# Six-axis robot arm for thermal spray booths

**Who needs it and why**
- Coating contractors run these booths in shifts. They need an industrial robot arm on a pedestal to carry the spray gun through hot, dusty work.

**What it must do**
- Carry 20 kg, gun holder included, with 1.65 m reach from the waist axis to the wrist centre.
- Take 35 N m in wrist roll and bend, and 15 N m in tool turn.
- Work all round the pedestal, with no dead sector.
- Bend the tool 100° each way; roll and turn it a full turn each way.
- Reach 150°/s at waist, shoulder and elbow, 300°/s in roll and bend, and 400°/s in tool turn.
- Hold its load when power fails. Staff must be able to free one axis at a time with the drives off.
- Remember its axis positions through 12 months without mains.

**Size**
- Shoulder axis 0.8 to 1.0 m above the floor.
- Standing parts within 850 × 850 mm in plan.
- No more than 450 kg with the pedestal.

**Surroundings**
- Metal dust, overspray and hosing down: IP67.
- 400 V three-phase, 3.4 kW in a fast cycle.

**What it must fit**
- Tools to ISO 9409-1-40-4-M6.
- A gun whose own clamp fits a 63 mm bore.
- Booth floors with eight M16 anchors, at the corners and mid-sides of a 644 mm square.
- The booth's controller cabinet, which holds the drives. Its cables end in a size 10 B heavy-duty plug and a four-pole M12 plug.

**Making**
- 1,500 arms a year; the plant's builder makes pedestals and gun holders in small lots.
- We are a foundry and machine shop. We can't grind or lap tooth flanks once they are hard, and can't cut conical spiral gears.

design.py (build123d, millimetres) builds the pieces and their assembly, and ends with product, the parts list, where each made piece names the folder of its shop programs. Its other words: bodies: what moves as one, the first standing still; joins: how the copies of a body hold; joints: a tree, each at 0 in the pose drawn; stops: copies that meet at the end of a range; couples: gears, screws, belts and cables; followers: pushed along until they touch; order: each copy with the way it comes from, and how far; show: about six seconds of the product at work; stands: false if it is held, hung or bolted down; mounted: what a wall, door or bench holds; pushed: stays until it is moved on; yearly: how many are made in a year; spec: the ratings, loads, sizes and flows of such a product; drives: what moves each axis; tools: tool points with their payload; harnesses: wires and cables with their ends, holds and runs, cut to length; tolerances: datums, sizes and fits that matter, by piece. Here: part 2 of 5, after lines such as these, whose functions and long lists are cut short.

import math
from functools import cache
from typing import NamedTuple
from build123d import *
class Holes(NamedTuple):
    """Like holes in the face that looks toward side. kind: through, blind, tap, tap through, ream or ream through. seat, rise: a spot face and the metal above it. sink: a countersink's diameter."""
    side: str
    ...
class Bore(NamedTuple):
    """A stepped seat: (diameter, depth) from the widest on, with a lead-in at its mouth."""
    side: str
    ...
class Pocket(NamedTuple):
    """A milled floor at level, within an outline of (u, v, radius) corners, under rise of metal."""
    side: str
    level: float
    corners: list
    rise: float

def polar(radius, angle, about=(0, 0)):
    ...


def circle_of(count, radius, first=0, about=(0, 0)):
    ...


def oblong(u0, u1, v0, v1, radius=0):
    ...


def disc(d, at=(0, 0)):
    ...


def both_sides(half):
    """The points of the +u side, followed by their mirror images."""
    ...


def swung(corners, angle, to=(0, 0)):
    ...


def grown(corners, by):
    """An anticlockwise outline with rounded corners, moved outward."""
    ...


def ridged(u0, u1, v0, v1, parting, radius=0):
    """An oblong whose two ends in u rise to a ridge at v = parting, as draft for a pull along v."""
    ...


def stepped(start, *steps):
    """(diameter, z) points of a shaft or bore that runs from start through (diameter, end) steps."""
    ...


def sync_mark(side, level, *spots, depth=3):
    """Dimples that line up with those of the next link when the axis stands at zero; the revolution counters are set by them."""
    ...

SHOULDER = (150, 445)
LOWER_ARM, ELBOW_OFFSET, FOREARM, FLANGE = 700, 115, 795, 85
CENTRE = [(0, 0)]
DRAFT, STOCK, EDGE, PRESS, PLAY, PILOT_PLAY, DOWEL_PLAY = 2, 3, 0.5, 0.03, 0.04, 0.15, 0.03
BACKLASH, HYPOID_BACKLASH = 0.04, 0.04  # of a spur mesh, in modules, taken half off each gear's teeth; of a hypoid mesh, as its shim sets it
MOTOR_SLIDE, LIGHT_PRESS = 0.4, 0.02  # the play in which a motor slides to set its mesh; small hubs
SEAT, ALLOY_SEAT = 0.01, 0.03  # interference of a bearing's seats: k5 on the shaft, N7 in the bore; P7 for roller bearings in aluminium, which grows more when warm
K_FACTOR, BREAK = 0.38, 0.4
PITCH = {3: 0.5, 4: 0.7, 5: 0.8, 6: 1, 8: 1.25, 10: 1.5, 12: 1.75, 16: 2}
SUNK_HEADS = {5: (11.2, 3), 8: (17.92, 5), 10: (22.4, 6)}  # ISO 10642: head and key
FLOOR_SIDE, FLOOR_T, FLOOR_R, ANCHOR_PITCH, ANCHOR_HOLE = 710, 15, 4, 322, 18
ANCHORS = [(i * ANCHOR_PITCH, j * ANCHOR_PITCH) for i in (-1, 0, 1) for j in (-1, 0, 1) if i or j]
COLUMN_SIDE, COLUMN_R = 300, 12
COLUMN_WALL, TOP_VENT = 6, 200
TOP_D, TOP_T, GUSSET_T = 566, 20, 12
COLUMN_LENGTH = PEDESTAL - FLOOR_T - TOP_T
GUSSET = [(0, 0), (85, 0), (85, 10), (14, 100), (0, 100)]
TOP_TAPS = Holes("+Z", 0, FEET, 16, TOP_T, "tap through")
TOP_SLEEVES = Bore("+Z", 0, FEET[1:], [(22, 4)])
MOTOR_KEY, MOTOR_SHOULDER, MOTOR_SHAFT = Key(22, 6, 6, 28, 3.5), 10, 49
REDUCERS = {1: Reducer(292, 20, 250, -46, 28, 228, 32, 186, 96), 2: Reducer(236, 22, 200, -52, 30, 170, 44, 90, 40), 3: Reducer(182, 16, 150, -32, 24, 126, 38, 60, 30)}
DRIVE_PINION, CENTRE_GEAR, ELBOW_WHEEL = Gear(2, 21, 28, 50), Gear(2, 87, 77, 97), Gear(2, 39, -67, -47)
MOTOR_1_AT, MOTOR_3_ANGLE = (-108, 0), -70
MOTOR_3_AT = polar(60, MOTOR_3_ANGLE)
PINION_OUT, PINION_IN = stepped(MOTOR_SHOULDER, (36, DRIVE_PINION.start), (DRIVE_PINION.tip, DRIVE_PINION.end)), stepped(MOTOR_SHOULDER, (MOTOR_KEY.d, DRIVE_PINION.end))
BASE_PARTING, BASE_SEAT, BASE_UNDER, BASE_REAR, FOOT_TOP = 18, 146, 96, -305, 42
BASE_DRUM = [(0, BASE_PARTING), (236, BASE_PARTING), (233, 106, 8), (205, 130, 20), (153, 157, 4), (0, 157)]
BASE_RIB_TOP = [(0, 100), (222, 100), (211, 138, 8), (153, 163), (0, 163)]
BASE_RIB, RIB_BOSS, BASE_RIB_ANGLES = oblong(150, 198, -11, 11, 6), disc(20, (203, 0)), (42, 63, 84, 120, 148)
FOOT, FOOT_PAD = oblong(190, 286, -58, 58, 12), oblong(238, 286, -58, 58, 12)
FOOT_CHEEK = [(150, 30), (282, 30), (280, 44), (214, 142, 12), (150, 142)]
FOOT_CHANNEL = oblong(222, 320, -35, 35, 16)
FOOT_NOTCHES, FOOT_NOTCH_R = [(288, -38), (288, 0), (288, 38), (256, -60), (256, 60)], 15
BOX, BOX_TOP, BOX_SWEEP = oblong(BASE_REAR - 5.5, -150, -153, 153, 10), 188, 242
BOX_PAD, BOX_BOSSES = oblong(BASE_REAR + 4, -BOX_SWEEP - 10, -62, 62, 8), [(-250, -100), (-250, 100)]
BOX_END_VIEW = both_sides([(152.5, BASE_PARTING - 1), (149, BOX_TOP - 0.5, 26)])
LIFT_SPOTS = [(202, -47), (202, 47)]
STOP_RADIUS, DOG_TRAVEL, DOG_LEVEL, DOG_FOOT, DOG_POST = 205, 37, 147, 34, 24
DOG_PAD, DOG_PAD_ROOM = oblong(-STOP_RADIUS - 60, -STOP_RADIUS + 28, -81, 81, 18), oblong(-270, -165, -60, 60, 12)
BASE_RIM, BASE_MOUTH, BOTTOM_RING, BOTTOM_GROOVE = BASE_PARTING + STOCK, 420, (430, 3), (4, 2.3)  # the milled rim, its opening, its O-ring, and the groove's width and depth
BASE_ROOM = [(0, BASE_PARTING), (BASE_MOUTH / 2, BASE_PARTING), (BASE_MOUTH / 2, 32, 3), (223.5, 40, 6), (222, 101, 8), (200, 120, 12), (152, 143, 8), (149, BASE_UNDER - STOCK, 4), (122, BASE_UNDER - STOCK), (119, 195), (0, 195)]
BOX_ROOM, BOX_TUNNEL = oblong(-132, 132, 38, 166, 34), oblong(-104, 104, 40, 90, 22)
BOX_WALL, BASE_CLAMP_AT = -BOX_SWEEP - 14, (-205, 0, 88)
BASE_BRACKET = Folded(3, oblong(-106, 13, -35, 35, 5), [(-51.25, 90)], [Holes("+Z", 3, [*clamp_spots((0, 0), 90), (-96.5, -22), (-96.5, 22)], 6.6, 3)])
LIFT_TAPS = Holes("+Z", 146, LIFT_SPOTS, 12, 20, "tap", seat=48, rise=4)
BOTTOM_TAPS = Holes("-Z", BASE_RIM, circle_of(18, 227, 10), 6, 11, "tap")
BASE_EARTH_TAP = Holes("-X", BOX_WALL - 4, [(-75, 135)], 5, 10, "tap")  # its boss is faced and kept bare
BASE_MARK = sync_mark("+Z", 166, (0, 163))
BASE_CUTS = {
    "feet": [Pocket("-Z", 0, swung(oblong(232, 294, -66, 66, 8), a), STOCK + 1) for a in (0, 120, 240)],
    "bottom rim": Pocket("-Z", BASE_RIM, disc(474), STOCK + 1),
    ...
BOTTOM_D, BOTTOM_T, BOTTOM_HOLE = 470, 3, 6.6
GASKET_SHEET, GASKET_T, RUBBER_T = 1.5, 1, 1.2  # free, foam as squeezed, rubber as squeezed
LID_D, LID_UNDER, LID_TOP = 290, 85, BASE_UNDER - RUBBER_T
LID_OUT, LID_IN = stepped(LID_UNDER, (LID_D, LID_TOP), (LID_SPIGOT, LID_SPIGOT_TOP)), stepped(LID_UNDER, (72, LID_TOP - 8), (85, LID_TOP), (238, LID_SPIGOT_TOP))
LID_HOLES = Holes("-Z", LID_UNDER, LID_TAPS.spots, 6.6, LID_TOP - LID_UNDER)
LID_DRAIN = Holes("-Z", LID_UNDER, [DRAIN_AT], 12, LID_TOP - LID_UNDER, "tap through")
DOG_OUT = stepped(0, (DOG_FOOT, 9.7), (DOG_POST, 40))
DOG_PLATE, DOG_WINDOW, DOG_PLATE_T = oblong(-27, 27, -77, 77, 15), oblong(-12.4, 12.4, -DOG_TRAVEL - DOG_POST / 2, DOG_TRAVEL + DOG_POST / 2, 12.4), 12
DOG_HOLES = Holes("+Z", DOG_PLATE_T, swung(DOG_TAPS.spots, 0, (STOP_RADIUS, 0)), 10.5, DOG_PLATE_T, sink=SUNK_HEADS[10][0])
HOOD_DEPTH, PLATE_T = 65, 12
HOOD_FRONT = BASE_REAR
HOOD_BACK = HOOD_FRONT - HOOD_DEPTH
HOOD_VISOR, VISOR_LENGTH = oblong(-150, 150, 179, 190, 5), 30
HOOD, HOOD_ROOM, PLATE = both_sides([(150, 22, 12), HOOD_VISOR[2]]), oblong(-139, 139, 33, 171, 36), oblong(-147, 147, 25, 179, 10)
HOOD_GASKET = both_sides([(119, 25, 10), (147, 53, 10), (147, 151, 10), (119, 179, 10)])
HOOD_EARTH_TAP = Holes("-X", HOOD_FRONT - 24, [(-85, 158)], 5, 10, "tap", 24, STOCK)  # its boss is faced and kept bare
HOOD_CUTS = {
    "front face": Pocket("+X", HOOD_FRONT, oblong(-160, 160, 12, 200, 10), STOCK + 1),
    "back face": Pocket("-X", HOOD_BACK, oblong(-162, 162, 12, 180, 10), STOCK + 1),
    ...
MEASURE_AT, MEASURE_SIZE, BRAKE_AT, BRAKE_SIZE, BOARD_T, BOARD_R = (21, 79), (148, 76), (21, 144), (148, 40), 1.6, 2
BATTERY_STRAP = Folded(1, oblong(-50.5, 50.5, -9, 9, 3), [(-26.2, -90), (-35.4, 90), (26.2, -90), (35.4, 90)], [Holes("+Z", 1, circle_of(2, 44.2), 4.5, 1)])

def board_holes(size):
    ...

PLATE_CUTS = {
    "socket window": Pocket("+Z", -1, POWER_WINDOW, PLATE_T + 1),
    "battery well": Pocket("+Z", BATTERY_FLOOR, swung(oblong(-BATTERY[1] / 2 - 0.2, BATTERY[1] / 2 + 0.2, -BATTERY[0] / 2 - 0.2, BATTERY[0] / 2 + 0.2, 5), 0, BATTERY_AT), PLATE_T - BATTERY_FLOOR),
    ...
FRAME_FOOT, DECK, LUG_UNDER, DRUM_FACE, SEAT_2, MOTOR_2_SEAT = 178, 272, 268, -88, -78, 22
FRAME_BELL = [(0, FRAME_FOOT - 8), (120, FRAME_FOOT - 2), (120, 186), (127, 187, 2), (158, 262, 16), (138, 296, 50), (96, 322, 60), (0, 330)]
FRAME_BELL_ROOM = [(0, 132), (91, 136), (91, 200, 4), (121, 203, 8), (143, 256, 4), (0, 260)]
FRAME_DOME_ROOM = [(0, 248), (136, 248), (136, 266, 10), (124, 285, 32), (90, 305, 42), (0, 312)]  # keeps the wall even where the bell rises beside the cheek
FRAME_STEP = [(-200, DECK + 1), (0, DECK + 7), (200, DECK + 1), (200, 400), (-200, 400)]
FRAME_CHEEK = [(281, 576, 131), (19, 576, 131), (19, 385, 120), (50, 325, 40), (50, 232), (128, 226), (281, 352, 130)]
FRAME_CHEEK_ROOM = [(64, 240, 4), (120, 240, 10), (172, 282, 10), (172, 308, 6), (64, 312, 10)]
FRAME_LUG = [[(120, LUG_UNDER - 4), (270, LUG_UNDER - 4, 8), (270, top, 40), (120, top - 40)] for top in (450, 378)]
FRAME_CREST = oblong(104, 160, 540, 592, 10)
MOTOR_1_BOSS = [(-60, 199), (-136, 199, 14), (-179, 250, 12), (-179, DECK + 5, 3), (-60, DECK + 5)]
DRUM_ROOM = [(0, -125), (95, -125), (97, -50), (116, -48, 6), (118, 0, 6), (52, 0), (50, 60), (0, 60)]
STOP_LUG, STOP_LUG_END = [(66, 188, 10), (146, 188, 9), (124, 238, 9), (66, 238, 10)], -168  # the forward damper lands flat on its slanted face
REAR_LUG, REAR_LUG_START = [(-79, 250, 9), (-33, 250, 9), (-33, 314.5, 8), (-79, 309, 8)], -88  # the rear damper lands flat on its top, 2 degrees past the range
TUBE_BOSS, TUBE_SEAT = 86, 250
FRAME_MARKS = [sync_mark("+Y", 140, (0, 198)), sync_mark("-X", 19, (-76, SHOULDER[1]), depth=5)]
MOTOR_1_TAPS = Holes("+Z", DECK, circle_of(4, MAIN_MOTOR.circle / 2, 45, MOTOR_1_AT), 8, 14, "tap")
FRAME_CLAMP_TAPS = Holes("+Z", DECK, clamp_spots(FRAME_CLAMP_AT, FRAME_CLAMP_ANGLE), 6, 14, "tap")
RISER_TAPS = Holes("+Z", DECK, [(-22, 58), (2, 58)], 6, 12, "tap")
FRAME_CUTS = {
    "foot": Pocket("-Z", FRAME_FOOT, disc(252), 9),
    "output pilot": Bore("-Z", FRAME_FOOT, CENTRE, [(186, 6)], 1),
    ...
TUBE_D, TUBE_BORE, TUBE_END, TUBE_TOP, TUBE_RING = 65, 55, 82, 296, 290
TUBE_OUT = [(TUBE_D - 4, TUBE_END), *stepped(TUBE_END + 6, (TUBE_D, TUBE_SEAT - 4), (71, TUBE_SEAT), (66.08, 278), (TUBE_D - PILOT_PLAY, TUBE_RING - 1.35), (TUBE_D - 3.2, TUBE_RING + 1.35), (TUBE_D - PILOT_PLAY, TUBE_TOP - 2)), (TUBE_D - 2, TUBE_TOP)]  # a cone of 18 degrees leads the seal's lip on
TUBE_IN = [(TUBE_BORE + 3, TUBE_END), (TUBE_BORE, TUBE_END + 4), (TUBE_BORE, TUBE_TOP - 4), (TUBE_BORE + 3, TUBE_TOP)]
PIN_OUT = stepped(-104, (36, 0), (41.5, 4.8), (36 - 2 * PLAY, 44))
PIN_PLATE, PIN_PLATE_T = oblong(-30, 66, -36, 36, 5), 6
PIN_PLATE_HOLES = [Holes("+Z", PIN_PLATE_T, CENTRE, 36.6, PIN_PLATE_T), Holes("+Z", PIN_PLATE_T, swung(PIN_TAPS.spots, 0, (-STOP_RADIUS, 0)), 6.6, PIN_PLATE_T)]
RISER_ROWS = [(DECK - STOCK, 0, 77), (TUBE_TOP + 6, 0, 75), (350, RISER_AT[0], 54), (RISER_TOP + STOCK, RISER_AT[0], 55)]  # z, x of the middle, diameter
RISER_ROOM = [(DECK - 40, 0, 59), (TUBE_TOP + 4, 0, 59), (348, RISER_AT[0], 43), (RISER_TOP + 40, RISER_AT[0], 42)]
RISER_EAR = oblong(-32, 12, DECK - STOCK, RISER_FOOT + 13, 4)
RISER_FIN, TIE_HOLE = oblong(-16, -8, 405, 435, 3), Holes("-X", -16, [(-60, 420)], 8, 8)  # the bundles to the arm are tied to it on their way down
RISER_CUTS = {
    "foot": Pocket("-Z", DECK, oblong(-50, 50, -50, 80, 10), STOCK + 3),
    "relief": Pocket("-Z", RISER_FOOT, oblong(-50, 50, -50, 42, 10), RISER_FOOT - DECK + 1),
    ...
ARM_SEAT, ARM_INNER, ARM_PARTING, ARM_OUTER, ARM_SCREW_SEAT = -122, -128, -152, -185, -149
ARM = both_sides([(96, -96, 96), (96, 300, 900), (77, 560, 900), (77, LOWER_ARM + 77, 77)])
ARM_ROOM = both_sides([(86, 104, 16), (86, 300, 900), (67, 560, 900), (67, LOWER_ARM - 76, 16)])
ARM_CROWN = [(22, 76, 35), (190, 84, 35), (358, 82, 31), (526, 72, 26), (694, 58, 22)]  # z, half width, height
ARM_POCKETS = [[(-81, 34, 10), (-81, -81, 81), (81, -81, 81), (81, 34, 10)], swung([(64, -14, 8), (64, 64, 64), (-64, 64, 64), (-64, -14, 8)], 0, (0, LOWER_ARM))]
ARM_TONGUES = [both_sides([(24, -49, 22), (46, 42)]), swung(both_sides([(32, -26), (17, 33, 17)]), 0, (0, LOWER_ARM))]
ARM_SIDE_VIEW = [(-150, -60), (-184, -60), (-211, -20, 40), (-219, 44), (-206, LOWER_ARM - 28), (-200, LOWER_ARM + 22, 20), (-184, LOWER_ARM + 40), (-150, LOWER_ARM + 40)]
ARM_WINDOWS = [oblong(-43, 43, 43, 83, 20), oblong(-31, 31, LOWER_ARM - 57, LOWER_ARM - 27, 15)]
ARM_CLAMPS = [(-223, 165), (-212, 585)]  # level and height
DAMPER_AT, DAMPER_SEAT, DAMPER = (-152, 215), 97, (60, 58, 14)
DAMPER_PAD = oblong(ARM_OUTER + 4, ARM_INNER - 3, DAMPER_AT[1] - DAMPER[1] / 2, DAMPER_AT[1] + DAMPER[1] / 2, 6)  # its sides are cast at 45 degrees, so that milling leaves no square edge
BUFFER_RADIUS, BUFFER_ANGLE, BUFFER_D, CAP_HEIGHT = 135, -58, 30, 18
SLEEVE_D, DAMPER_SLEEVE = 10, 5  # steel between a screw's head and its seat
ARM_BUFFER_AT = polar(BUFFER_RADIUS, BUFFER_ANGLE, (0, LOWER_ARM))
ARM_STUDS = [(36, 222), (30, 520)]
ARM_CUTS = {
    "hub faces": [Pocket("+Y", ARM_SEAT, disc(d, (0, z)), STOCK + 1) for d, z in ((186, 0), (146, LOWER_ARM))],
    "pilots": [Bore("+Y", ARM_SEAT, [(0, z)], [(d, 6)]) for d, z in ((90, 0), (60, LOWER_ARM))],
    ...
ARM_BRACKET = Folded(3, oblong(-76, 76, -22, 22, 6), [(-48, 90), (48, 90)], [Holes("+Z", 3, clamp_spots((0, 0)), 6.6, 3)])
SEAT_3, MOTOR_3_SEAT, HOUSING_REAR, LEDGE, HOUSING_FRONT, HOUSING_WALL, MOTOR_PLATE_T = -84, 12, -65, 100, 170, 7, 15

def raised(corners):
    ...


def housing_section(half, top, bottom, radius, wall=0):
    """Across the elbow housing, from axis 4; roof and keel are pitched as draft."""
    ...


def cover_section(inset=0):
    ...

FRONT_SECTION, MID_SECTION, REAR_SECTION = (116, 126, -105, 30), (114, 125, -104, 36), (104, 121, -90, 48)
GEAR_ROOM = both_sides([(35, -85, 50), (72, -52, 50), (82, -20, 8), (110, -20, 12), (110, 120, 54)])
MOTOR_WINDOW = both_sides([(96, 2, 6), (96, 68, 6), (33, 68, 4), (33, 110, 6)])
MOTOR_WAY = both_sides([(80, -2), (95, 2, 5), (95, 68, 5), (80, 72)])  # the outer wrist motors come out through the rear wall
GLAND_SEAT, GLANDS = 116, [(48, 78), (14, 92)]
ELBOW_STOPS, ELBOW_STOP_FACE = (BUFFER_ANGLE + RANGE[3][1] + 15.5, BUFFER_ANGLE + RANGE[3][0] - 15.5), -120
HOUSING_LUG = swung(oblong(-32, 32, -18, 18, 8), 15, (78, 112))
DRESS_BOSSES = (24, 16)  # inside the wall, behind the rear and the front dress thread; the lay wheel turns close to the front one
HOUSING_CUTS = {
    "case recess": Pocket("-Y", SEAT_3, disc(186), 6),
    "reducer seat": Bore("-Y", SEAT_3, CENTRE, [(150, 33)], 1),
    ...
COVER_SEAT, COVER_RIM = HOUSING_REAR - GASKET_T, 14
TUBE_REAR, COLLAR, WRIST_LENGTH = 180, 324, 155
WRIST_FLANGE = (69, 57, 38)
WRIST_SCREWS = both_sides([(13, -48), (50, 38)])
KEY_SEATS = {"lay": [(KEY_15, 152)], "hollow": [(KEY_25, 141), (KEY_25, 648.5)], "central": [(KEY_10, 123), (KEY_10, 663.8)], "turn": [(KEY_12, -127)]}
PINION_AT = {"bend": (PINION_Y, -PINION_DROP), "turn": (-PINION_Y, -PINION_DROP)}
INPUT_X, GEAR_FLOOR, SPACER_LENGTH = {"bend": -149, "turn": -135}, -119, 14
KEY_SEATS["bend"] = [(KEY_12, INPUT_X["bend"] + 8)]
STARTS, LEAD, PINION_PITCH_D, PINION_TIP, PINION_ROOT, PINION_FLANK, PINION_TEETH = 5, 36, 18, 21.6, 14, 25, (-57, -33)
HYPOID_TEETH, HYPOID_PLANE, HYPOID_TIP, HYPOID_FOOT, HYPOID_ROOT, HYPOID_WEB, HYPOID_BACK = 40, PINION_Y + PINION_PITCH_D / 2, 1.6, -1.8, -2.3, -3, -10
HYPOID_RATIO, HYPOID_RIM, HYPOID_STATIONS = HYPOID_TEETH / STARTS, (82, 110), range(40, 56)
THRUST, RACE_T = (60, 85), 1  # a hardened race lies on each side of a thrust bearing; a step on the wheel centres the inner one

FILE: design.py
HYPOID_OUT, HYPOID_IN = stepped(HYPOID_BACK, (THRUST[0] - 0.2, HYPOID_BACK + RACE_T), (HYPOID_RIM[1], HYPOID_TIP)), stepped(HYPOID_BACK, (30, HYPOID_WEB), (HYPOID_RIM[0], HYPOID_TIP))
HYPOID_HOLES = Holes("+Z", HYPOID_WEB, circle_of(8, 23), 5.5, HYPOID_WEB - HYPOID_BACK)
HUB_FACE, FORK_R, FORK_SIDE, WRIST_SIDE, SLOT, SCOOP = HYPOID_PLANE - HYPOID_WEB, 70, 62, 88, 16, 27
# Each half of the axis 5 axle is clamped to its cheek between a taper roller bearing and a needle thrust bearing on the back of its wheel.
# The shim under the thrust bearing sets that wheel's mesh, the one on the cone the preload; a ball bearing ties the two halves together.
WHEEL_BACK, SHIM_T, PIVOT_FACE, CAP_WIDTH = HYPOID_PLANE - HYPOID_BACK, 0.5, 80, 7
THRUST_SEAT, THRUST_PAD, PIVOT_END = WHEEL_BACK + 4 + SHIM_T, WHEEL_BACK + 1.5, PIVOT_FACE + SHIM_T
CHEEK_BORE = [(THRUST[1] + 0.2, THRUST_SEAT), (58, 62), (41, PIVOT_FACE - 15), (47 - ALLOY_SEAT, WRIST_SIDE - CAP_WIDTH), (52, WRIST_SIDE)]
DRUM_D, DRUM_HALF, SEAL_AT, TILT_SEALS, COVER_BORE = 100, 25.5, 19, {"fork": (100, 113, 6), "cover": (100, 116, 6)}, 118
FORK_BARREL = [(0, -WRIST_SIDE), (31, -WRIST_SIDE, 2), (32, -85), (37, -85, 2), (FORK_R, -63, 6), (FORK_R, FORK_SIDE + 2), (0, FORK_SIDE + 4.5)]
FORK_ROWS = [(-WRIST_LENGTH - 8, *WRIST_FLANGE), (-138, *WRIST_FLANGE), (-2, 62, 68, 10)]
FORK_ROOM = [(0, -113), (17, -112), (17, -54.5, 2), (45, -54.5, 1), (47, -60.5, 1), (58.5, -60.5, 3), (58.5, -30, 3), (52.5, -26), (52.5, 100), (0, 102)]
FORK_POCKET = both_sides([(0, -34, 20), (62, -53, 24), (62, 12, 16), (25, 36, 16)])
GROOVE_OFFSET, GROOVE_WIDTH, GROOVE_DEPTH = 2.3, 2, 1.15
FORK_HOLLOW = both_sides([(20, 0, 6), (20, 30, 8)])
WRIST_TAPS = Holes("-X", -WRIST_LENGTH, WRIST_SCREWS, 8, 19, "tap")
POCKET_FLOOR = GEAR_FLOOR + 0.2  # the pinion bearings stand proud of it, so that the retainer clamps them
RETAINER, RETAINER_T = both_sides([(0, -33, 21), (61, -51.6, 23), (61, 6, 8)]), 5
RETAINER_TAPS = Holes("-X", POCKET_FLOOR, both_sides([polar(22.5, angle, PINION_AT["bend"]) for angle in (42, 210)]), 5, 13, "tap")
RETAINER_HOLES = [Holes("+Z", RETAINER_T, list(PINION_AT.values()), 29, RETAINER_T), Holes("+Z", RETAINER_T, RETAINER_TAPS.spots, 5.5, RETAINER_T, sink=SUNK_HEADS[5][0])]
RIM_TAPS = Holes("+Y", FORK_SIDE, circle_of(10, 64), 5, 12, "tap")
FORK_PLUGS = Holes("+X", FORK_R - 3, [(-50, 0), (38, 0)], 8, 9, "tap through", 13, 4)
FORK_CUTS = {
    "joint face": Pocket("-X", -WRIST_LENGTH, oblong(-78, 78, -66, 66, 10), 9),
    "gear pocket": Pocket("-X", POCKET_FLOOR, FORK_POCKET, WRIST_LENGTH + POCKET_FLOOR),
    "pinion seats": Bore("-X", POCKET_FLOOR, list(PINION_AT.values()), [(35, 15.7), (28 - ALLOY_SEAT, 51.8)]),
    "pinion ways": Holes("-X", GEAR_FLOOR + 52, list(PINION_AT.values()), 24, 36, "flat"),
    "cover face": Pocket("+Y", FORK_SIDE, disc(146), 8),
    "seal seats": [Bore("+Y", FORK_SIDE, CENTRE, [(COVER_BORE, FORK_SIDE - SEAL_AT - 7)], 1),  # each seal drops freely to its own short seat, and is pressed to a shoulder
                   Bore("+Y", SEAL_AT + 7, CENTRE, [(TILT_SEALS["cover"][1], 7), (114.2, 2 * SEAL_AT + 6)]), Bore("+Y", 1 - SEAL_AT, CENTRE, [(TILT_SEALS["fork"][1], 7), (111, 13)])],
    "thrust pad": Pocket("+Y", -THRUST_PAD, disc(94), STOCK + 1),
    "thrust seat": Bore("+Y", -THRUST_PAD, CENTRE, [(d, y - THRUST_PAD) for d, y in CHEEK_BORE[:2]], 0),
    "pivot seat": Bore("-Y", -WRIST_SIDE, CENTRE, [(d, WRIST_SIDE - y) for (d, _), (_, y) in zip(CHEEK_BORE[:1:-1], CHEEK_BORE[-2::-1])]),
    "sync marks": [sync_mark("-Z", -FORK_R, (0, -24), (0, 24)), sync_mark("+Z", FORK_R, (0, 24)), sync_mark("+X", FORK_R, (-28, 0))],  # for axis 5 and axis 6
    "wrist threads": WRIST_TAPS, "retainer threads": RETAINER_TAPS, "rim threads": RIM_TAPS, "oil holes": FORK_PLUGS,
}
SIDE_COVER_OUT = [*stepped(57, (COVER_BORE - PLAY, 58.3), (114.8, 61), (COVER_BORE - PLAY, FORK_SIDE), (2 * FORK_R, 72)), (76, WRIST_SIDE)]
SIDE_COVER_IN = stepped(57, *CHEEK_BORE)
RIM_HOLES = Holes("+Z", 68, RIM_TAPS.spots, 5.5, 68 - FORK_SIDE, seat=16, rise=12)
MITRE_MODULE, MITRE_TEETH, MITRE_FACE, MITRE_NOSE, MITRE_BACK, MITRE_D = 2.5, 20, 11, 16, 27.5, 52.6
MITRE_HUBS = {"spindle": (19, 34, 28), "flange": (14, 20 + SEAT, 42)}  # the hexagon across its flats, and the hub's diameter and end
MIDDLE_BEARING, FLANGE_CONES = (30, 55, 13), (40.5, SHIM_T - MITRE_HUBS["flange"][2])
MIDDLE_AT = MITRE_HUBS["spindle"][2]
MIDDLE_END, PIVOT_STUB = MIDDLE_AT + MIDDLE_BEARING[2], [(30 - PLAY, 62), (25 + SEAT, PIVOT_END)]
TILT_OUT = stepped(-MIDDLE_END, (66, -DRUM_HALF), (DRUM_D, DRUM_HALF), (66, HUB_FACE), *PIVOT_STUB)
TILT_IN = stepped(-MIDDLE_END, (MIDDLE_BEARING[1] + DOWEL_PLAY, 1 - MIDDLE_AT), (MIDDLE_BEARING[1] - 0.2, 28))  # the ball bearing's outer ring finds its place in it, and retaining compound holds it there
MITRE_ROOM = stepped(-MITRE_BACK - 0.5, (MITRE_D + 1, -4))  # along X
PINION_SPACER, MITRE_SPACER = (12.1, 20, SPACER_LENGTH), (16.1, 19.8, 6)
TILT_TAPS = Holes("+Z", HUB_FACE, HYPOID_HOLES.spots, 5, 11, "tap")
TILT_CUTS = {
    **{name: [Bore(side, way * DRUM_D / 2, CENTRE, [(42, 4)], 0), Bore(side, way * 46, CENTRE, [(37 - SEAT, 58 - way * cone), (31, 24)])]
       for name, side, way, cone in zip(("front seat", "rear seat"), ("+X", "-X"), (1, -1), FLANGE_CONES)},
    "wheel threads": TILT_TAPS, "sync mark": sync_mark("+Y", DRUM_D / 2, (0, -10), (0, 10)),
}
SPINDLE = stepped(MITRE_NOSE + 1, (21.8, MIDDLE_AT), (MIDDLE_BEARING[0] + SEAT, MIDDLE_END), (36, 42), (56, HUB_FACE), *PIVOT_STUB)
SPINDLE_TAPS = Holes("+Z", HUB_FACE, HYPOID_HOLES.spots, 5, HUB_FACE - 42, "tap through")
FLANGE_OUT = [*stepped(1 - MITRE_HUBS["flange"][2], (16, MITRE_SPACER[2] - MITRE_NOSE), (MITRE_SPACER[1], 26)), *stepped(28, (20 + SEAT, FLANGE_CONES[0]), (25, 67)),
              (32, 73), (50 - PLAY, 73), (50 - PLAY, FLANGE)]  # ISO 9409-1-40-4-M6
FLANGE_IN = stepped(FLANGE - 5, (25, FLANGE))
FLANGE_TAPS, FLANGE_PIN = Holes("+Z", FLANGE, circle_of(4, 20, 45), 6, 12, "tap through"), Holes("+Z", FLANGE, [(20, 0)], 6, 12, "ream through")
FLANGE_MARK = sync_mark("-X", -25, (0, 78), depth=2)
HEXAGON_ENDS = {"spindle": MIDDLE_AT, "flange": 1 - MITRE_NOSE}
END_PLATE_T = 4
END_PLATE_OUT, END_PLATE_IN = stepped(0, (30, END_PLATE_T)), [*stepped(0, (11, END_PLATE_T - (SUNK_HEADS[8][0] - 11) / 2)), (SUNK_HEADS[8][0], END_PLATE_T)]
PIVOT_TAP = Holes("+Z", PIVOT_END - 1.5, CENTRE, 8, 13, "tap", 10.5, 1.5)
MITRE_TAPS = {which: Holes("-Z", shaft[0][1], CENTRE, 8, 13, "tap") for which, shaft in (("spindle", SPINDLE), ("flange", FLANGE_OUT))}


def pinion_shaft(which):
    return stepped(INPUT_X[which] + 0.5, (12 + LIGHT_PRESS, GEAR_FLOOR + 0.2), (15 + SEAT, GEAR_FLOOR + 15.9), (22, -67), (PINION_ROOT - 0.4, PINION_TEETH[0]), (PINION_TIP, PINION_TEETH[1]))


# ---------------------------------------------------------------- gun holder
HOLDER_FACE, RING_AT, RING_D, RING_WALL, RING_WIDTH, STEM_D, SPIGOT = FLANGE + 14, 252, 73, 5, 36, 27, 12
RING_FLAT = RING_D / 2 - 3
RING_SEAT = Pocket("-X", -RING_FLAT, disc(STEM_D + 0.4), 4)
HOLDER_OUT, HOLDER_IN = stepped(FLANGE - 4, (25 - PLAY, FLANGE), (60, HOLDER_FACE)), stepped(FLANGE - 4, (SPIGOT, HOLDER_FACE))
HOLDER_HOLES, HOLDER_PIN = Holes("+Z", HOLDER_FACE, FLANGE_TAPS.spots, 6.6, HOLDER_FACE - FLANGE), Holes("-Z", FLANGE, FLANGE_PIN.spots, 6.1, 7, "blind")
STEM = stepped(HOLDER_FACE - 8, (SPIGOT - 0.2, HOLDER_FACE), (STEM_D, RING_AT - RING_FLAT))


# ================================================================ features
WAYS = {"+X": (1, 0, 0), "-X": (-1, 0, 0), "+Y": (0, 1, 0), "-Y": (0, -1, 0), "+Z": (0, 0, 1), "-Z": (0, 0, -1)}
BOTTOM = (Align.CENTER, Align.CENTER, Align.MIN)


def point(side, level, at=(0, 0)):
    """(u, v) is (y, z) on an X face, (x, z) on a Y face and (x, y) on a Z face."""
    return {"X": (level, at[0], at[1]), "Y": (at[0], level, at[1]), "Z": (at[0], at[1], level)}[side[1]]


def facing(side, level=0, at=(0, 0), turn=0):
    return Plane(point(side, level, at), x_dir=WAYS["+Y" if side[1] == "X" else "+X"], z_dir=WAYS[side]).location * Location((0, 0, 0), (0, 0, turn))


def corner_arcs(corners):
    """Anticlockwise round (u, v, radius) corners: each one's point, or the start, middle and end of its arc."""
    if sum(a[0] * b[1] - a[1] * b[0] for a, b in zip([corners[-1], *corners], corners)) < 0:
        corners = corners[::-1]
    bends = []
    for before, here, after in zip([corners[-1], *corners], corners, [*corners[1:], corners[0]]):
        at, radius = Vector(*here[:2]), here[2] if len(here) > 2 else 0
        a, b = (Vector(*before[:2]) - at).normalized(), (Vector(*after[:2]) - at).normalized()
        if radius:
            half = math.acos(a.dot(b)) / 2
            bends.append((at + a * (radius / math.tan(half)), at + (a + b).normalized() * (radius / math.sin(half) - radius), at + b * (radius / math.tan(half))))
        else:
            bends.append((at,))
    return bends


def outline(corners):
    bends, edges = corner_arcs(corners), []
    for bend, following in zip(bends, [*bends[1:], bends[0]]):
        if len(bend) > 1:
            edges.append(Edge.make_three_point_arc(*bend))
        if (following[0] - bend[-1]).length > 1e-6:
            edges.append(Edge.make_line(bend[-1], following[0]))
    return Face(Wire(edges))


def prism(axis, corners, start, end, draft=DRAFT, edge=0):
    """An outline extruded along an axis, narrowing by draft, its far edge rounded."""
    side = ("+" if end > start else "-") + axis
    face = outline([(p[0], -p[1] if side in ("-X", "+Y", "-Z") else p[1], *p[2:]) for p in corners])
    way = Vector(0, 0, abs(end - start))
    solid = Solid.extrude_taper(face, way, draft) if draft else Solid.extrude(face, way)
    if edge:
        solid = solid.fillet(edge, solid.edges().group_by(Axis.Z)[-1])
    return solid.moved(facing(side, start))


def parted(axis, corners, start, parting, end, draft=DRAFT, edge=0):
    """Both halves of a drafted body whose outline lies in the parting plane."""
    return prism(axis, corners, parting, start, draft, edge).fuse(prism(axis, corners, parting, end, draft, edge))


def spun(corners, side="+Z", at=(0, 0)):
    """A (radius, height, corner radius) section revolved about an axis."""
    return Solid.revolve(Plane.XZ * outline(corners), 360, Axis.Z).moved(facing(side, 0, at))


def lofted(rows, ruled=False):
    """A body along X through (x, corners) sections."""
    return Solid.make_loft([outline(corners).outer_wire().moved(facing("+X", x)) for x, corners in rows], ruled)


def section(outside, inside=(), edge=EDGE, sharp=()):
    """The (radius, z) half section of a turned piece; its square outer corners are chamfered, but for the sharp diameters."""
    ring = [(d / 2, z) for d, z in outside]
    (_, low), (_, high) = outside[0], outside[-1]
    if not inside:
        ring += [(0, high), (0, low)]
    else:
        ring += [(0, high), (0, inside[-1][1])] * (inside[-1][1] < high) + [(d / 2, z) for d, z in reversed(inside)] + [(0, inside[0][1]), (0, low)] * (inside[0][1] > low)
    points = []
    for before, here, after in zip([ring[-1], *ring], ring, [*ring[1:], ring[0]]):
        a, b = Vector(*before) - Vector(*here), Vector(*after) - Vector(*here)
        if edge and here[0] and 2 * here[0] not in sharp and abs(a.dot(b)) < 1e-9 and a.cross(b).Z < 0 and min(a.length, b.length) > 2.7 * edge:
            points += [(here[0] + edge * v.X / v.length, here[1] + edge * v.Y / v.length) for v in (a, b)]
        else:
            points.append(here)
    return points


def turned(outside, inside=(), edge=EDGE, sharp=()):
    return Plane.XZ * outline(section(outside, inside, edge, sharp))


def drilled(holes):
    """The drill's diameter, and how deep its full diameter goes."""
    if holes.kind.startswith("tap"):
        return round(holes.d - PITCH[holes.d] + 0.01, 1), holes.depth + 2 * PITCH[holes.d] * (holes.kind == "tap")
    if holes.kind.startswith("ream"):
        return round(holes.d) - 0.2, holes.depth + 1.5 * (holes.kind == "ream")
    return holes.d, holes.depth


def cutters(feature):
    if isinstance(feature, Pocket):
        return [prism(feature.side[1], feature.corners, feature.level, feature.level + feature.rise * sum(WAYS[feature.side]), 0)]
    if isinstance(feature, Bore):
        rim = [(d / 2, -z) for d, z in stepped(0, *feature.steps)]
        if feature.lead:
            rim[:1] = [(rim[0][0] + feature.lead, 0), (rim[0][0], -feature.lead)]
        tip = rim[-1][1]
    else:
        (drill, deep), blind = drilled(feature), feature.kind in ("blind", "tap", "ream")
        rim = [(feature.seat / 2, feature.rise), (feature.seat / 2, 0)] * bool(feature.seat) + [(feature.d / 2, 0), (feature.d / 2, -feature.depth)]
        if feature.sink:
            rim[-2:-1] = [(feature.sink / 2, 0), (feature.d / 2, (feature.d - feature.sink) / 2)]
        rim += [(drill / 2, -feature.depth), (drill / 2, -deep)] * (deep > feature.depth)
        tip = -deep - 0.3 * drill * blind
    tool = spun([(0, rim[0][1]), *rim, (0, tip)])
    return [tool.moved(facing(feature.side, feature.level, at)) for at in feature.spots]


def listed(feature):
    return feature if isinstance(feature, list) else [feature]


def machine(*features):
    """Cuts holes, bores and pockets from the piece that is being built."""
    for kind in (Pocket, Bore, Holes):
        if tools := [tool for feature in features for one in listed(feature) if isinstance(one, kind) for tool in cutters(one)]:
            add(tools, mode=Mode.SUBTRACT)


def half_tooth(module, teeth, shift, radius):
    """Half the angle that an involute tooth spans at a radius."""
    pitch, pressure = module * teeth / 2, math.radians(20)
    roll = math.acos(min(1, pitch * math.cos(pressure) / radius))
    thick = module * (math.pi / 2 + 2 * shift * math.tan(pressure) - BACKLASH / 2)
    return math.degrees(thick / (2 * pitch) + math.tan(pressure) - pressure - math.tan(roll) + roll)


def toothed(gear):
    """The face of a spur gear at its start, with a tooth on +X."""
    tip, root = gear.tip / 2, gear.tip / 2 - 2.25 * gear.module
    foot = max(root, gear.module * gear.teeth / 2 * math.cos(math.radians(20)))
    flank = [(r, half_tooth(gear.module, gear.teeth, gear.shift, r)) for r in (foot, (foot + tip) / 2, tip)]
    step, edges = 360 / gear.teeth, []
    for k in range(gear.teeth):
        up, down = [polar(r, k * step - a) for r, a in flank], [polar(r, k * step + a) for r, a in reversed(flank)]
        gap = [down[-1], *[polar(root, k * step + flank[0][1]), polar(root, (k + 1) * step - flank[0][1])] * (foot > root), polar(foot, (k + 1) * step - flank[0][1])]
        edges += [Edge.make_three_point_arc(*up), Edge.make_line(up[-1], down[0]), Edge.make_three_point_arc(*down), *(Edge.make_line(p, q) for p, q in zip(gap, gap[1:]))]
    return Face(Wire(edges)).moved(Location((0, 0, gear.start)))


def hob(gear):
    """Gives the blank that is being built its toothed rim."""
    under = gear.tip / 2 - 2.4 * gear.module
    add(spun(oblong(under, gear.tip / 2 + 1, gear.start, gear.end)), mode=Mode.SUBTRACT)
    rim = Face(toothed(gear).outer_wire(), [Wire.make_circle(under, Plane.XY.offset(gear.start))])
    add(Solid.extrude(rim, (0, 0, gear.end - gear.start)))


def key_seat(key, z):
    return Pocket("+X", key.d / 2 - key.depth, oblong(-key.width / 2, key.width / 2, z - key.length / 2, z + key.length / 2, key.width / 2), key.depth + 0.2)


def key_seats(shaft):
    return [key_seat(*seat) for seat in KEY_SEATS[shaft]]


def keyway(key, start, end):
    add(prism("Z", oblong(0, key.top, -key.width / 2, key.width / 2), start, end, 0), mode=Mode.SUBTRACT)


def allowance(sheet, angle):
    return math.radians(abs(angle)) * sheet.t * (1 + K_FACTOR)


def hinge(sheet, line, angle):
    """The axis about which a bend turns, in the flat."""
    way = math.copysign(1, line)
    return Axis((line - way * allowance(sheet, angle) / 2, 0, 2 * sheet.t if angle > 0 else -sheet.t), (0, -way * math.copysign(1, angle), 0))


def flap(sheet, u):
    """Where the part of the blank at u lies once it is bent."""
    place = Location()
    for line, angle in sheet.bends:
        if u / line > 1:
            axis = hinge(sheet, line, angle)
            place = place * Location(axis.position) * Location((0, 0, 0), axis.direction, abs(angle)) * Location(-axis.position - Vector(math.copysign(allowance(sheet, angle), line), 0, 0))
    return place


def bent(sheet):
    """The flats and bends of a folded piece."""
    blank = prism("Z", sheet.corners, 0, sheet.t, 0).cut(*(tool for holes in sheet.holes for tool in cutters(holes)))
    zones = [prism("Z", oblong(line - allowance(sheet, angle) / 2, line + allowance(sheet, angle) / 2, -200, 200), 0, sheet.t, 0) for line, angle in sheet.bends]
    parts = [flat.moved(flap(sheet, flat.center().X)) for flat in blank.cut(*zones).solids()]
    for (line, angle), zone in zip(sheet.bends, zones):
        axis, span = hinge(sheet, line, angle), (blank & zone).bounding_box()
        edge = outline(oblong(span.min.Y, span.max.Y, 0, sheet.t)).moved(facing("+X", axis.position.X))
        parts.append(Solid.revolve(edge, abs(angle), axis).moved(flap(sheet, axis.position.X)))
    return parts


def rounded(half_u, half_v, radius, ridge):
    """A rounded oblong whose sides rise to a ridge on the u or the v axis, as draft."""
    if ridge == "v":
        return both_sides([(0, -half_v), (half_u, -half_v + half_u / 36, radius), (half_u, half_v - half_u / 36, radius), (0, half_v)])
    return both_sides([(half_u - half_v / 36, -half_v, radius), (half_u, 0), (half_u - half_v / 36, half_v, radius)])


# ================================================================ pedestal
@cache
def make_floor_plate():
    with BuildPart() as p:
        with BuildSketch():
            RectangleRounded(FLOOR_SIDE, FLOOR_SIDE, FLOOR_R)
            Circle(TOP_VENT / 2, mode=Mode.SUBTRACT)
            with Locations(*ANCHORS):
                Circle(ANCHOR_HOLE / 2, mode=Mode.SUBTRACT)
        extrude(amount=FLOOR_T)
        chamfer([edge for face in p.faces().filter_by(Axis.Z) for edge in face.outer_wire().edges()], EDGE)
    return p.part


@cache
def make_column():
    with BuildPart() as p:
        with BuildSketch():
            RectangleRounded(COLUMN_SIDE, COLUMN_SIDE, COLUMN_R)
            RectangleRounded(COLUMN_SIDE - 2 * COLUMN_WALL, COLUMN_SIDE - 2 * COLUMN_WALL, COLUMN_R - COLUMN_WALL, mode=Mode.SUBTRACT)
        extrude(amount=COLUMN_LENGTH)
    return p.part


@cache
def make_gusset():
    with BuildPart() as p:
        with BuildSketch():
            Polygon(*GUSSET, align=None)
        extrude(amount=GUSSET_T)
    return p.part


@cache
def make_top_plate():
    with BuildPart() as p:
        with BuildSketch():
            Circle(TOP_D / 2)
            Circle(TOP_VENT / 2, mode=Mode.SUBTRACT)
        extrude(amount=-TOP_T)
        chamfer([edge for face in p.faces().filter_by(Axis.Z) for edge in face.outer_wire().edges()], EDGE)
        machine(TOP_TAPS, TOP_SLEEVES)
    return p.part


# ================================================================ base
# In all castings, the small blends that the pattern has in its inside corners are left out
# The open edges of the machined faces of base, frame, lower arm, elbow housing, nose and forearm are broken by BREAK on the machine; those chamfers are left out
@cache
def base_skin():
    with BuildPart() as p:
        add(prism("Z", BOX, BASE_PARTING, BOX_TOP, 1.2, 6) & prism("X", BOX_END_VIEW, BASE_REAR - 10, 0, 0))
        add(spun([(0, 10), (228, 10), (228, 98), (BOX_SWEEP, 100, 4), (BOX_SWEEP + 4, 200), (0, 200)]), mode=Mode.SUBTRACT)
        add(spun(BASE_DRUM))
        rib = prism("Z", BASE_RIB, 115, 165, 3) & prism("Y", BASE_RIB_TOP, -20, 20, 0)
        for part in (rib, prism("Z", RIB_BOSS, 115, 138, 3, 3)):
            add([part.rotate(Axis.Z, way * angle) for angle in BASE_RIB_ANGLES for way in (1, -1)])
        channel = prism("Z", FOOT_CHANNEL, 170, FOOT_TOP - 4, 3)
        cheeks = [prism("Y", FOOT_CHEEK, -70, 70, 0) & prism("Z", oblong(160, 290, way * 46 - 11, way * 46 + 11, 6), 34, 150) for way in (1, -1)]
        foot = [prism("Z", FOOT, BASE_PARTING, FOOT_TOP, 3.2, 3), prism("Z", FOOT_PAD, BASE_PARTING, -STOCK), *cheeks]
        for angle in (0, 120, 240):
            add(channel.rotate(Axis.Z, angle), mode=Mode.SUBTRACT)
            for part in foot:
                add(part.rotate(Axis.Z, angle))
        add([prism("Z", disc(44, at), 110, LIFT_TAPS.level + STOCK) for at in LIFT_SPOTS])
        add(prism("Z", DOG_PAD, 90, DOG_LEVEL + STOCK))
        add([prism("Z", corners, BOX_TOP - 1, BOX_TOP + 5, 10, 2) for corners in (BOX_PAD, *(disc(24, at) for at in BOX_BOSSES))])
        add(prism("Z", disc(14, BASE_MARK.spots[0]), 150, BASE_MARK.level))
        add([Solid.make_sphere(FOOT_NOTCH_R).moved(Pos(*at, -STOCK - 1)) for angle in (0, 120, 240) for at in swung(FOOT_NOTCHES, angle)], mode=Mode.SUBTRACT)
    return p.part


@cache
def base_core():
    with BuildPart() as p:
        add(spun(BASE_ROOM))
        add(prism("Z", disc(BASE_MOUTH), BASE_PARTING, -20, 3))
        add(prism("X", BOX_ROOM, BASE_REAR - 20, BOX_WALL, 0))
        add(prism("X", BOX_TUNNEL, BASE_REAR, -165, 0))
        add(prism("Z", DOG_PAD_ROOM, 86, 122, edge=8))
        add(parted("Z", oblong(BASE_REAR - 50, BASE_REAR - 5.5, -140, 140), 0, BASE_PARTING, 172))
        add(prism("Y", [(BASE_REAR - 20, BASE_PARTING), (BASE_REAR - 5.5, BASE_PARTING), (BASE_REAR - 2.2, 170), (BASE_REAR - 20, 170)], -150, 150, 0) & prism("Z", oblong(BASE_REAR - 50, BASE_REAR + 20, -140, 140), BASE_PARTING, 170))
        add([prism("Z", swung(oblong(206, 260, -58, 58, 14), angle), 150, BASE_PARTING) for angle in (0, 120, 240)], mode=Mode.SUBTRACT)
        add([prism("Z", disc(40, at), 150, 108, edge=6) for at in LIFT_SPOTS], mode=Mode.SUBTRACT)
        add(prism("X", disc(24, BASE_EARTH_TAP.spots[0]), BOX_WALL + 1, BASE_EARTH_TAP.level - STOCK), mode=Mode.SUBTRACT)
    return p.part


@cache
def make_base():
    with BuildPart() as p:
        add(base_skin())
        add(base_core(), mode=Mode.SUBTRACT)
        machine(*BASE_CUTS.values())
        middle, (width, depth) = sum(BOTTOM_RING) / 2, BOTTOM_GROOVE
        add(spun(oblong(middle - width / 2, middle + width / 2, BASE_RIM, BASE_RIM + depth)), mode=Mode.SUBTRACT)
    return p.part


@cache
def make_oil_lid():
    with BuildPart() as p:
        revolve(turned(LID_OUT, LID_IN))
        machine(LID_HOLES, LID_DRAIN)
    return p.part


@cache
def make_oil_lid_gasket():
    with BuildPart() as p:
        with BuildSketch():
            Circle(LID_D / 2)
            Circle(REDUCERS[1].pilot / 2, mode=Mode.SUBTRACT)
            with Locations(*LID_HOLES.spots):
                Circle(LID_HOLES.d / 2, mode=Mode.SUBTRACT)
        extrude(amount=GASKET_SHEET)
    return p.part


@cache
def make_bottom_plate():
    with BuildPart() as p:
        with BuildSketch():
            Circle(BOTTOM_D / 2)
            with Locations(*BOTTOM_TAPS.spots):
                Circle(BOTTOM_HOLE / 2, mode=Mode.SUBTRACT)
        extrude(amount=BOTTOM_T)
    return p.part


@cache
def make_stop_dog():
    with BuildPart() as p:
        revolve(turned(DOG_OUT))
    return p.part


@cache
def make_dog_plate():
    with BuildPart() as p:
        add(prism("Z", DOG_PLATE, 0, DOG_PLATE_T, 0))
        machine(Pocket("+Z", 0, DOG_WINDOW, DOG_PLATE_T), DOG_HOLES)
    return p.part


@cache
def make_base_bracket():
    with BuildPart() as p:
        add(bent(BASE_BRACKET))
    return p.part


@cache
def hood_skin():
    with BuildPart() as p:
        add(prism("X", HOOD, HOOD_FRONT + STOCK, HOOD_BACK - STOCK, 1.5))
        add(prism("X", HOOD_VISOR, HOOD_FRONT + STOCK, HOOD_BACK - VISOR_LENGTH, 1.5))
        add(parted("X", HOOD_ROOM, HOOD_FRONT + 10, HOOD_FRONT + STOCK, HOOD_BACK - 10, -1.5), mode=Mode.SUBTRACT)
        add(prism("X", swung(oblong(-9, 9, -9, 20, 7), 0, HOOD_EARTH_TAP.spots[0]), HOOD_FRONT + STOCK, HOOD_EARTH_TAP.level - 2))
    return p.part


@cache
def make_connector_hood():
    with BuildPart() as p:
        add(hood_skin())
        machine(*HOOD_CUTS.values())
    return p.part


@cache
def make_hood_gasket():
    with BuildPart() as p:
        add(prism("Z", HOOD_GASKET, 0, GASKET_SHEET, 0))
        machine(Pocket("+Z", 0, HOOD_ROOM, GASKET_SHEET))
    return p.part


@cache
def make_connector_plate():
    with BuildPart() as p:
        add(prism("Z", PLATE, 0, PLATE_T, 0))
        machine(*PLATE_CUTS.values())
    return p.part


@cache
def make_battery_strap():
    with BuildPart() as p:
        add(bent(BATTERY_STRAP))
    return p.part


def bare_board(size):
    with BuildPart() as p:
        with BuildSketch():
            RectangleRounded(*size, BOARD_R)
            with Locations(*board_holes(size)):
                Circle(3.2 / 2, mode=Mode.SUBTRACT)
        extrude(amount=BOARD_T)
    return p.part


@cache
def make_measurement_board():
    return bare_board(MEASURE_SIZE)


@cache
def make_brake_board():
    return bare_board(BRAKE_SIZE)

# ================================================================ turning frame
def rear_lug():
    """The rear stop of axis 2, and the wing of the core that leaves the deck bare between it and the parting."""
    lug = prism("Y", REAR_LUG, 0, STOP_LUG_END, 1.5, 3)
    wing = lug & prism("X", FRAME_STEP, -200, 0, 0) & prism("Z", oblong(-200, 0, REAR_LUG_START, 10), DECK, 400, 0)
    return lug & prism("Z", oblong(-200, 0, -200, REAR_LUG_START), 200, 400, 0), wing


@cache
def frame_skin():
    with BuildPart() as p:
        add(spun(FRAME_BELL))
        add(prism("X", FRAME_STEP, -200, 60, 0) & prism("Z", [(-210, -210), (49, -210), (43, 0), (49, 210), (-210, 210)], 200, 410, 0), mode=Mode.SUBTRACT)
        add(prism("Y", FRAME_CHEEK, 0, DRUM_FACE, 1.5, 5).fuse(prism("Y", FRAME_CHEEK, 0, 15, 1.5, 6)))
        add([prism("Y", corners, 0, end, edge=5) for corners, end in zip(FRAME_LUG, (-38, 36))])
        add(parted("Y", FRAME_CREST, -44, 0, 12, edge=4))
        add(parted("Y", MOTOR_1_BOSS, -70, 0, 70))
        add(prism("Y", swung(oblong(-70, 70, -70, 70, 14), 0, SHOULDER), 10, MOTOR_2_SEAT + STOCK))
        add(prism("Y", STOP_LUG, 0, STOP_LUG_END, 1.5, 3))
        add(rear_lug()[0])
        add(prism("Y", disc(16, FRAME_MARKS[0].spots[0]), 124, FRAME_MARKS[0].level, 4))
    return p.part


@cache
def frame_cores():
    with BuildPart() as bell:
        add(spun(FRAME_BELL_ROOM))
        add(spun([(0, 208), (28, 208, 6), (30, 238, 6), (51, 254, 4), (51, 310), (0, 312)], at=MOTOR_1_AT))
        add(spun([(0, 240), (30, 240), (30, 305), (0, 307)]))
        bosses = [at for taps in (MOTOR_1_TAPS, RISER_TAPS, FRAME_CLAMP_TAPS) for at in taps.spots]
        add([prism("Z", disc(26, at), DECK - 8, DECK - 24, edge=4) for at in bosses], mode=Mode.SUBTRACT)
        add(spun(oblong(30, TUBE_BOSS / 2, TUBE_SEAT - STOCK, DECK - 8)), mode=Mode.SUBTRACT)
        add(prism("Y", FRAME_CHEEK_ROOM, 3, -74, 0, 3))
        add(spun(FRAME_DOME_ROOM) & prism("Z", oblong(FRAME_CHEEK_ROOM[0][0], 150, -10, 150), 240, 320, 0))
        add(rear_lug()[1])
    return [bell.part, spun(DRUM_ROOM, "+Y", SHOULDER)]


@cache
def make_frame():
    with BuildPart() as p:
        add(frame_skin())
        add(frame_cores(), mode=Mode.SUBTRACT)
        machine(*FRAME_CUTS.values())
    return p.part


@cache
def make_cable_tube():
    with BuildPart() as p:
        revolve(turned(TUBE_OUT, TUBE_IN, sharp=[TUBE_D - PILOT_PLAY]))
    return p.part


@cache
def make_stop_pin():
    with BuildPart() as p:
        revolve(turned(PIN_OUT, edge=1))
    return p.part


@cache
def make_pin_plate():
    with BuildPart() as p:
        add(prism("Z", PIN_PLATE, 0, PIN_PLATE_T, 0))
        machine(PIN_PLATE_HOLES)
    return p.part


@cache
def make_drive_pinion():
    with BuildPart() as p:
        revolve(turned(PINION_OUT, PINION_IN, sharp=[DRIVE_PINION.tip]))
        hob(DRIVE_PINION)
        keyway(MOTOR_KEY, MOTOR_SHOULDER, DRIVE_PINION.end)
    return p.part


def pipe(rows):
    """A body along Z through (z, x, diameter) circles, whose ends rise to a ridge as draft."""
    (low, *first), *middle, (high, *last) = rows
    body = Solid.make_loft([Wire.make_circle(d / 2, Plane((x, 0, z))) for z, x, d in [(low - 2, *first), *middle, (high + 2, *last)]], True)
    return body & prism("X", [(v, u) for u, v, *_ in ridged(low, high, -45, 45, 0)], -60, 60, 0)


@cache
def riser_skin():
    with BuildPart() as p:
        add(pipe(RISER_ROWS))
        add(prism("Y", RISER_EAR, 0, 69, 1.5, 2))
        add(prism("Y", RISER_FIN, -24, -71, 1.5))
    return p.part


@cache
def make_cable_riser():
    with BuildPart() as p:
        add(riser_skin())
        add(pipe(RISER_ROOM), mode=Mode.SUBTRACT)
        machine(*RISER_CUTS.values())
    return p.part


# ================================================================ lower arm
def crown(rows, wall=0):
    """The bell-shaped back that runs up the outside of the lower arm."""
    sections = []
    for z, half, height in rows:
        arch = [((half - 0.6 * wall) * u, ARM_OUTER + wall - height * v, z) for u, v in both_sides([(1, -0.05), (0.76, 0.17), (0.54, 0.55), (0.29, 0.88), (0, 1)])]
        sections.append(Wire([Edge.make_spline(arch, parameters=list(range(len(arch)))), Edge.make_line(arch[-1], arch[0])]))
    return Solid.make_loft(sections)


@cache
def arm_skin():
    with BuildPart() as p:
        add(prism("Y", ARM, ARM_PARTING, ARM_OUTER, 5, 5).fuse(prism("Y", ARM, ARM_PARTING, ARM_INNER, 4, 3)))
        add(crown(ARM_CROWN))
        add([prism("Y", corners, ARM_OUTER - 40, ARM_PARTING - 2, 3, 3) for corners in ARM_POCKETS], mode=Mode.SUBTRACT)
        add([prism("Y", corners, ARM_PARTING - 1, ARM_OUTER - 40, 7) & prism("X", ARM_SIDE_VIEW, -60, 60, 0) for corners in ARM_TONGUES])
        add([prism("Y", disc(d, (0, z)), ARM_INNER - 2, ARM_SEAT + STOCK) for d, z in ((176, 0), (136, LOWER_ARM))])
        add([prism("Y", disc(d, (0, z)), ARM_SEAT + STOCK, ARM_PARTING + 8, 8, 6) for d, z in ((80, 0), (50, LOWER_ARM))], mode=Mode.SUBTRACT)
        add([prism("Y", oblong(-40, 40, z - 19, z + 19, 8), ARM_OUTER + 2, level, 4, 2) for level, z in ARM_CLAMPS])
        add([prism("Y", disc(24, at), ARM_OUTER + 2, -216, 4, 2) for at in ARM_STUDS])
        pads = parted("Y", oblong(-DAMPER_SEAT - 4, DAMPER_SEAT + 4, DAMPER_AT[1] - 31, DAMPER_AT[1] + 31, 3), ARM_OUTER + 2, ARM_PARTING, ARM_INNER - 1)
        add([pads & prism("X", grown(DAMPER_PAD, 7), way * (DAMPER_SEAT - 7), way * (DAMPER_SEAT + 5), 45) for way in (1, -1)])
        add(parted("Y", swung(oblong(-40, 19, -19, 19, 6), 0, ARM_BUFFER_AT), ARM_OUTER + 3, ARM_PARTING, ARM_INNER))
    return p.part


@cache
def arm_core():
    with BuildPart() as p:
        add(parted("Y", ARM_ROOM, ARM_OUTER + 9, ARM_PARTING, ARM_INNER - 9, 4, 4))
        add(crown(ARM_CROWN, 9) & prism("Y", both_sides([(40, 60), (40, 106), (90, 130), (90, 600), (26, 622), (26, LOWER_ARM - 40)]), ARM_PARTING - 3, -230, 0))
        add([prism("Y", corners, ARM_PARTING - 2, -250, 1.5) for corners in ARM_WINDOWS])
        add(prism("Y", disc(32, ARM_BUFFER_AT), ARM_INNER, ARM_OUTER - 5, 0), mode=Mode.SUBTRACT)
    return p.part


@cache
def make_lower_arm():
    with BuildPart() as p:
        add(arm_skin())
        add(arm_core(), mode=Mode.SUBTRACT)
        machine(*ARM_CUTS.values())
    return p.part


@cache
def make_damper():
    with BuildPart() as p:
        add(prism("Z", oblong(-DAMPER[0] / 2, DAMPER[0] / 2, -DAMPER[1] / 2, DAMPER[1] / 2, 5), 0, DAMPER[2], edge=2))
        add(spun([(0, 0), (SLEEVE_D / 2, 0), (SLEEVE_D / 2 + 0.1, DAMPER_SLEEVE + 0.3), (8.5, DAMPER_SLEEVE + 0.3), (9, DAMPER[2]), (0, DAMPER[2])]), mode=Mode.SUBTRACT)
    return p.part


@cache
def make_stop_cap():
    with BuildPart() as p:
        add(spun([(0, 0), (BUFFER_D / 2 + 0.2, 0), (BUFFER_D / 2 - 0.2, CAP_HEIGHT), (11.9, CAP_HEIGHT), (11.6, 2), (0, 2)]))
    return p.part


@cache
def make_arm_bracket():
    with BuildPart() as p:
        add(bent(ARM_BRACKET))
    return p.part


# ================================================================ elbow
def housing_body(wall, rear, front):
    return lofted([(x, raised(housing_section(*sizes, wall))) for x, sizes in ((rear, REAR_SECTION), (-30, MID_SECTION), (front, FRONT_SECTION))], True)


def elbow_drum():
    return parted("Y", disc(212), -88, 0, MOTOR_3_SEAT + STOCK, edge=5)


@cache
def housing_skin():
    with BuildPart() as p:
        add(housing_body(0, HOUSING_REAR - 8, HOUSING_FRONT + 8) & prism("Z", ridged(HOUSING_REAR - 2, HOUSING_FRONT + 2, -125, 125, 0), -10, 260, 0))
        add(prism("Y", disc(196), -125, -86, 3), mode=Mode.SUBTRACT)
        add(elbow_drum())
        lobe = swung(oblong(-64, 64, -64, 64, 30), 0, MOTOR_3_AT)
        add(prism("Y", lobe, 0, -62, 20).fuse(prism("Y", lobe, 0, MOTOR_3_SEAT + STOCK)))
        add([prism("Y", swung(oblong(-22, 22, -19, 19, 8), angle, polar(BUFFER_RADIUS, angle)), -60, ELBOW_STOP_FACE, 3, 2) for angle in ELBOW_STOPS])
        add(prism("Y", HOUSING_LUG, -60, -122, 3, 2))
        add([prism("Y", disc(20, at), -104, -116, 6) for at in HOUSING_CUTS["dress threads"].spots])
        add([prism("Y", disc(38, at), 70, GLAND_SEAT, 3) for at in GLANDS])
    return p.part


@cache
def housing_cores():
    with BuildPart() as room:
        add(housing_body(HOUSING_WALL, HOUSING_REAR - 8, HOUSING_FRONT + 8) & prism("X", oblong(-130, 130, 0, 260), HOUSING_REAR + 17, LEDGE - 19, 0))
        add(prism("X", raised(cover_section(COVER_RIM)), -140, -40, 0) & prism("Z", ridged(-125, 0, -125, 125, 0), -10, 260, 0))
        add(prism("X", raised(MOTOR_WAY), -140, -40, 0) & prism("Z", ridged(-125, 0, -125, 125, 0), -10, 260, 0))
        add(prism("Y", disc(206), -130, MOTOR_3_SEAT + STOCK + 1, 0), mode=Mode.SUBTRACT)
        add(prism("X", raised(MOTOR_WINDOW), 60, LEDGE + 10, 0))
        add(prism("X", raised(GEAR_ROOM), LEDGE + STOCK, 230, 0) & prism("Z", ridged(90, 215, -125, 125, 0), -10, 260, 0))
        add([prism("Y", disc(d, at), -114, -104, 6) for d, at in zip(DRESS_BOSSES, HOUSING_CUTS["dress threads"].spots)], mode=Mode.SUBTRACT)
    with BuildPart() as gearbox:
        add(spun([(0, -120), (69, -120), (71, -46, 6), (54, -14, 8), (0, -14)], "+Y"))
        add(spun([(0, -54), (28, -54, 6), (32, -8, 4), (44, 0), (42, 45), (0, 45)], "+Y", MOTOR_3_AT))
    return [room.part, gearbox.part]
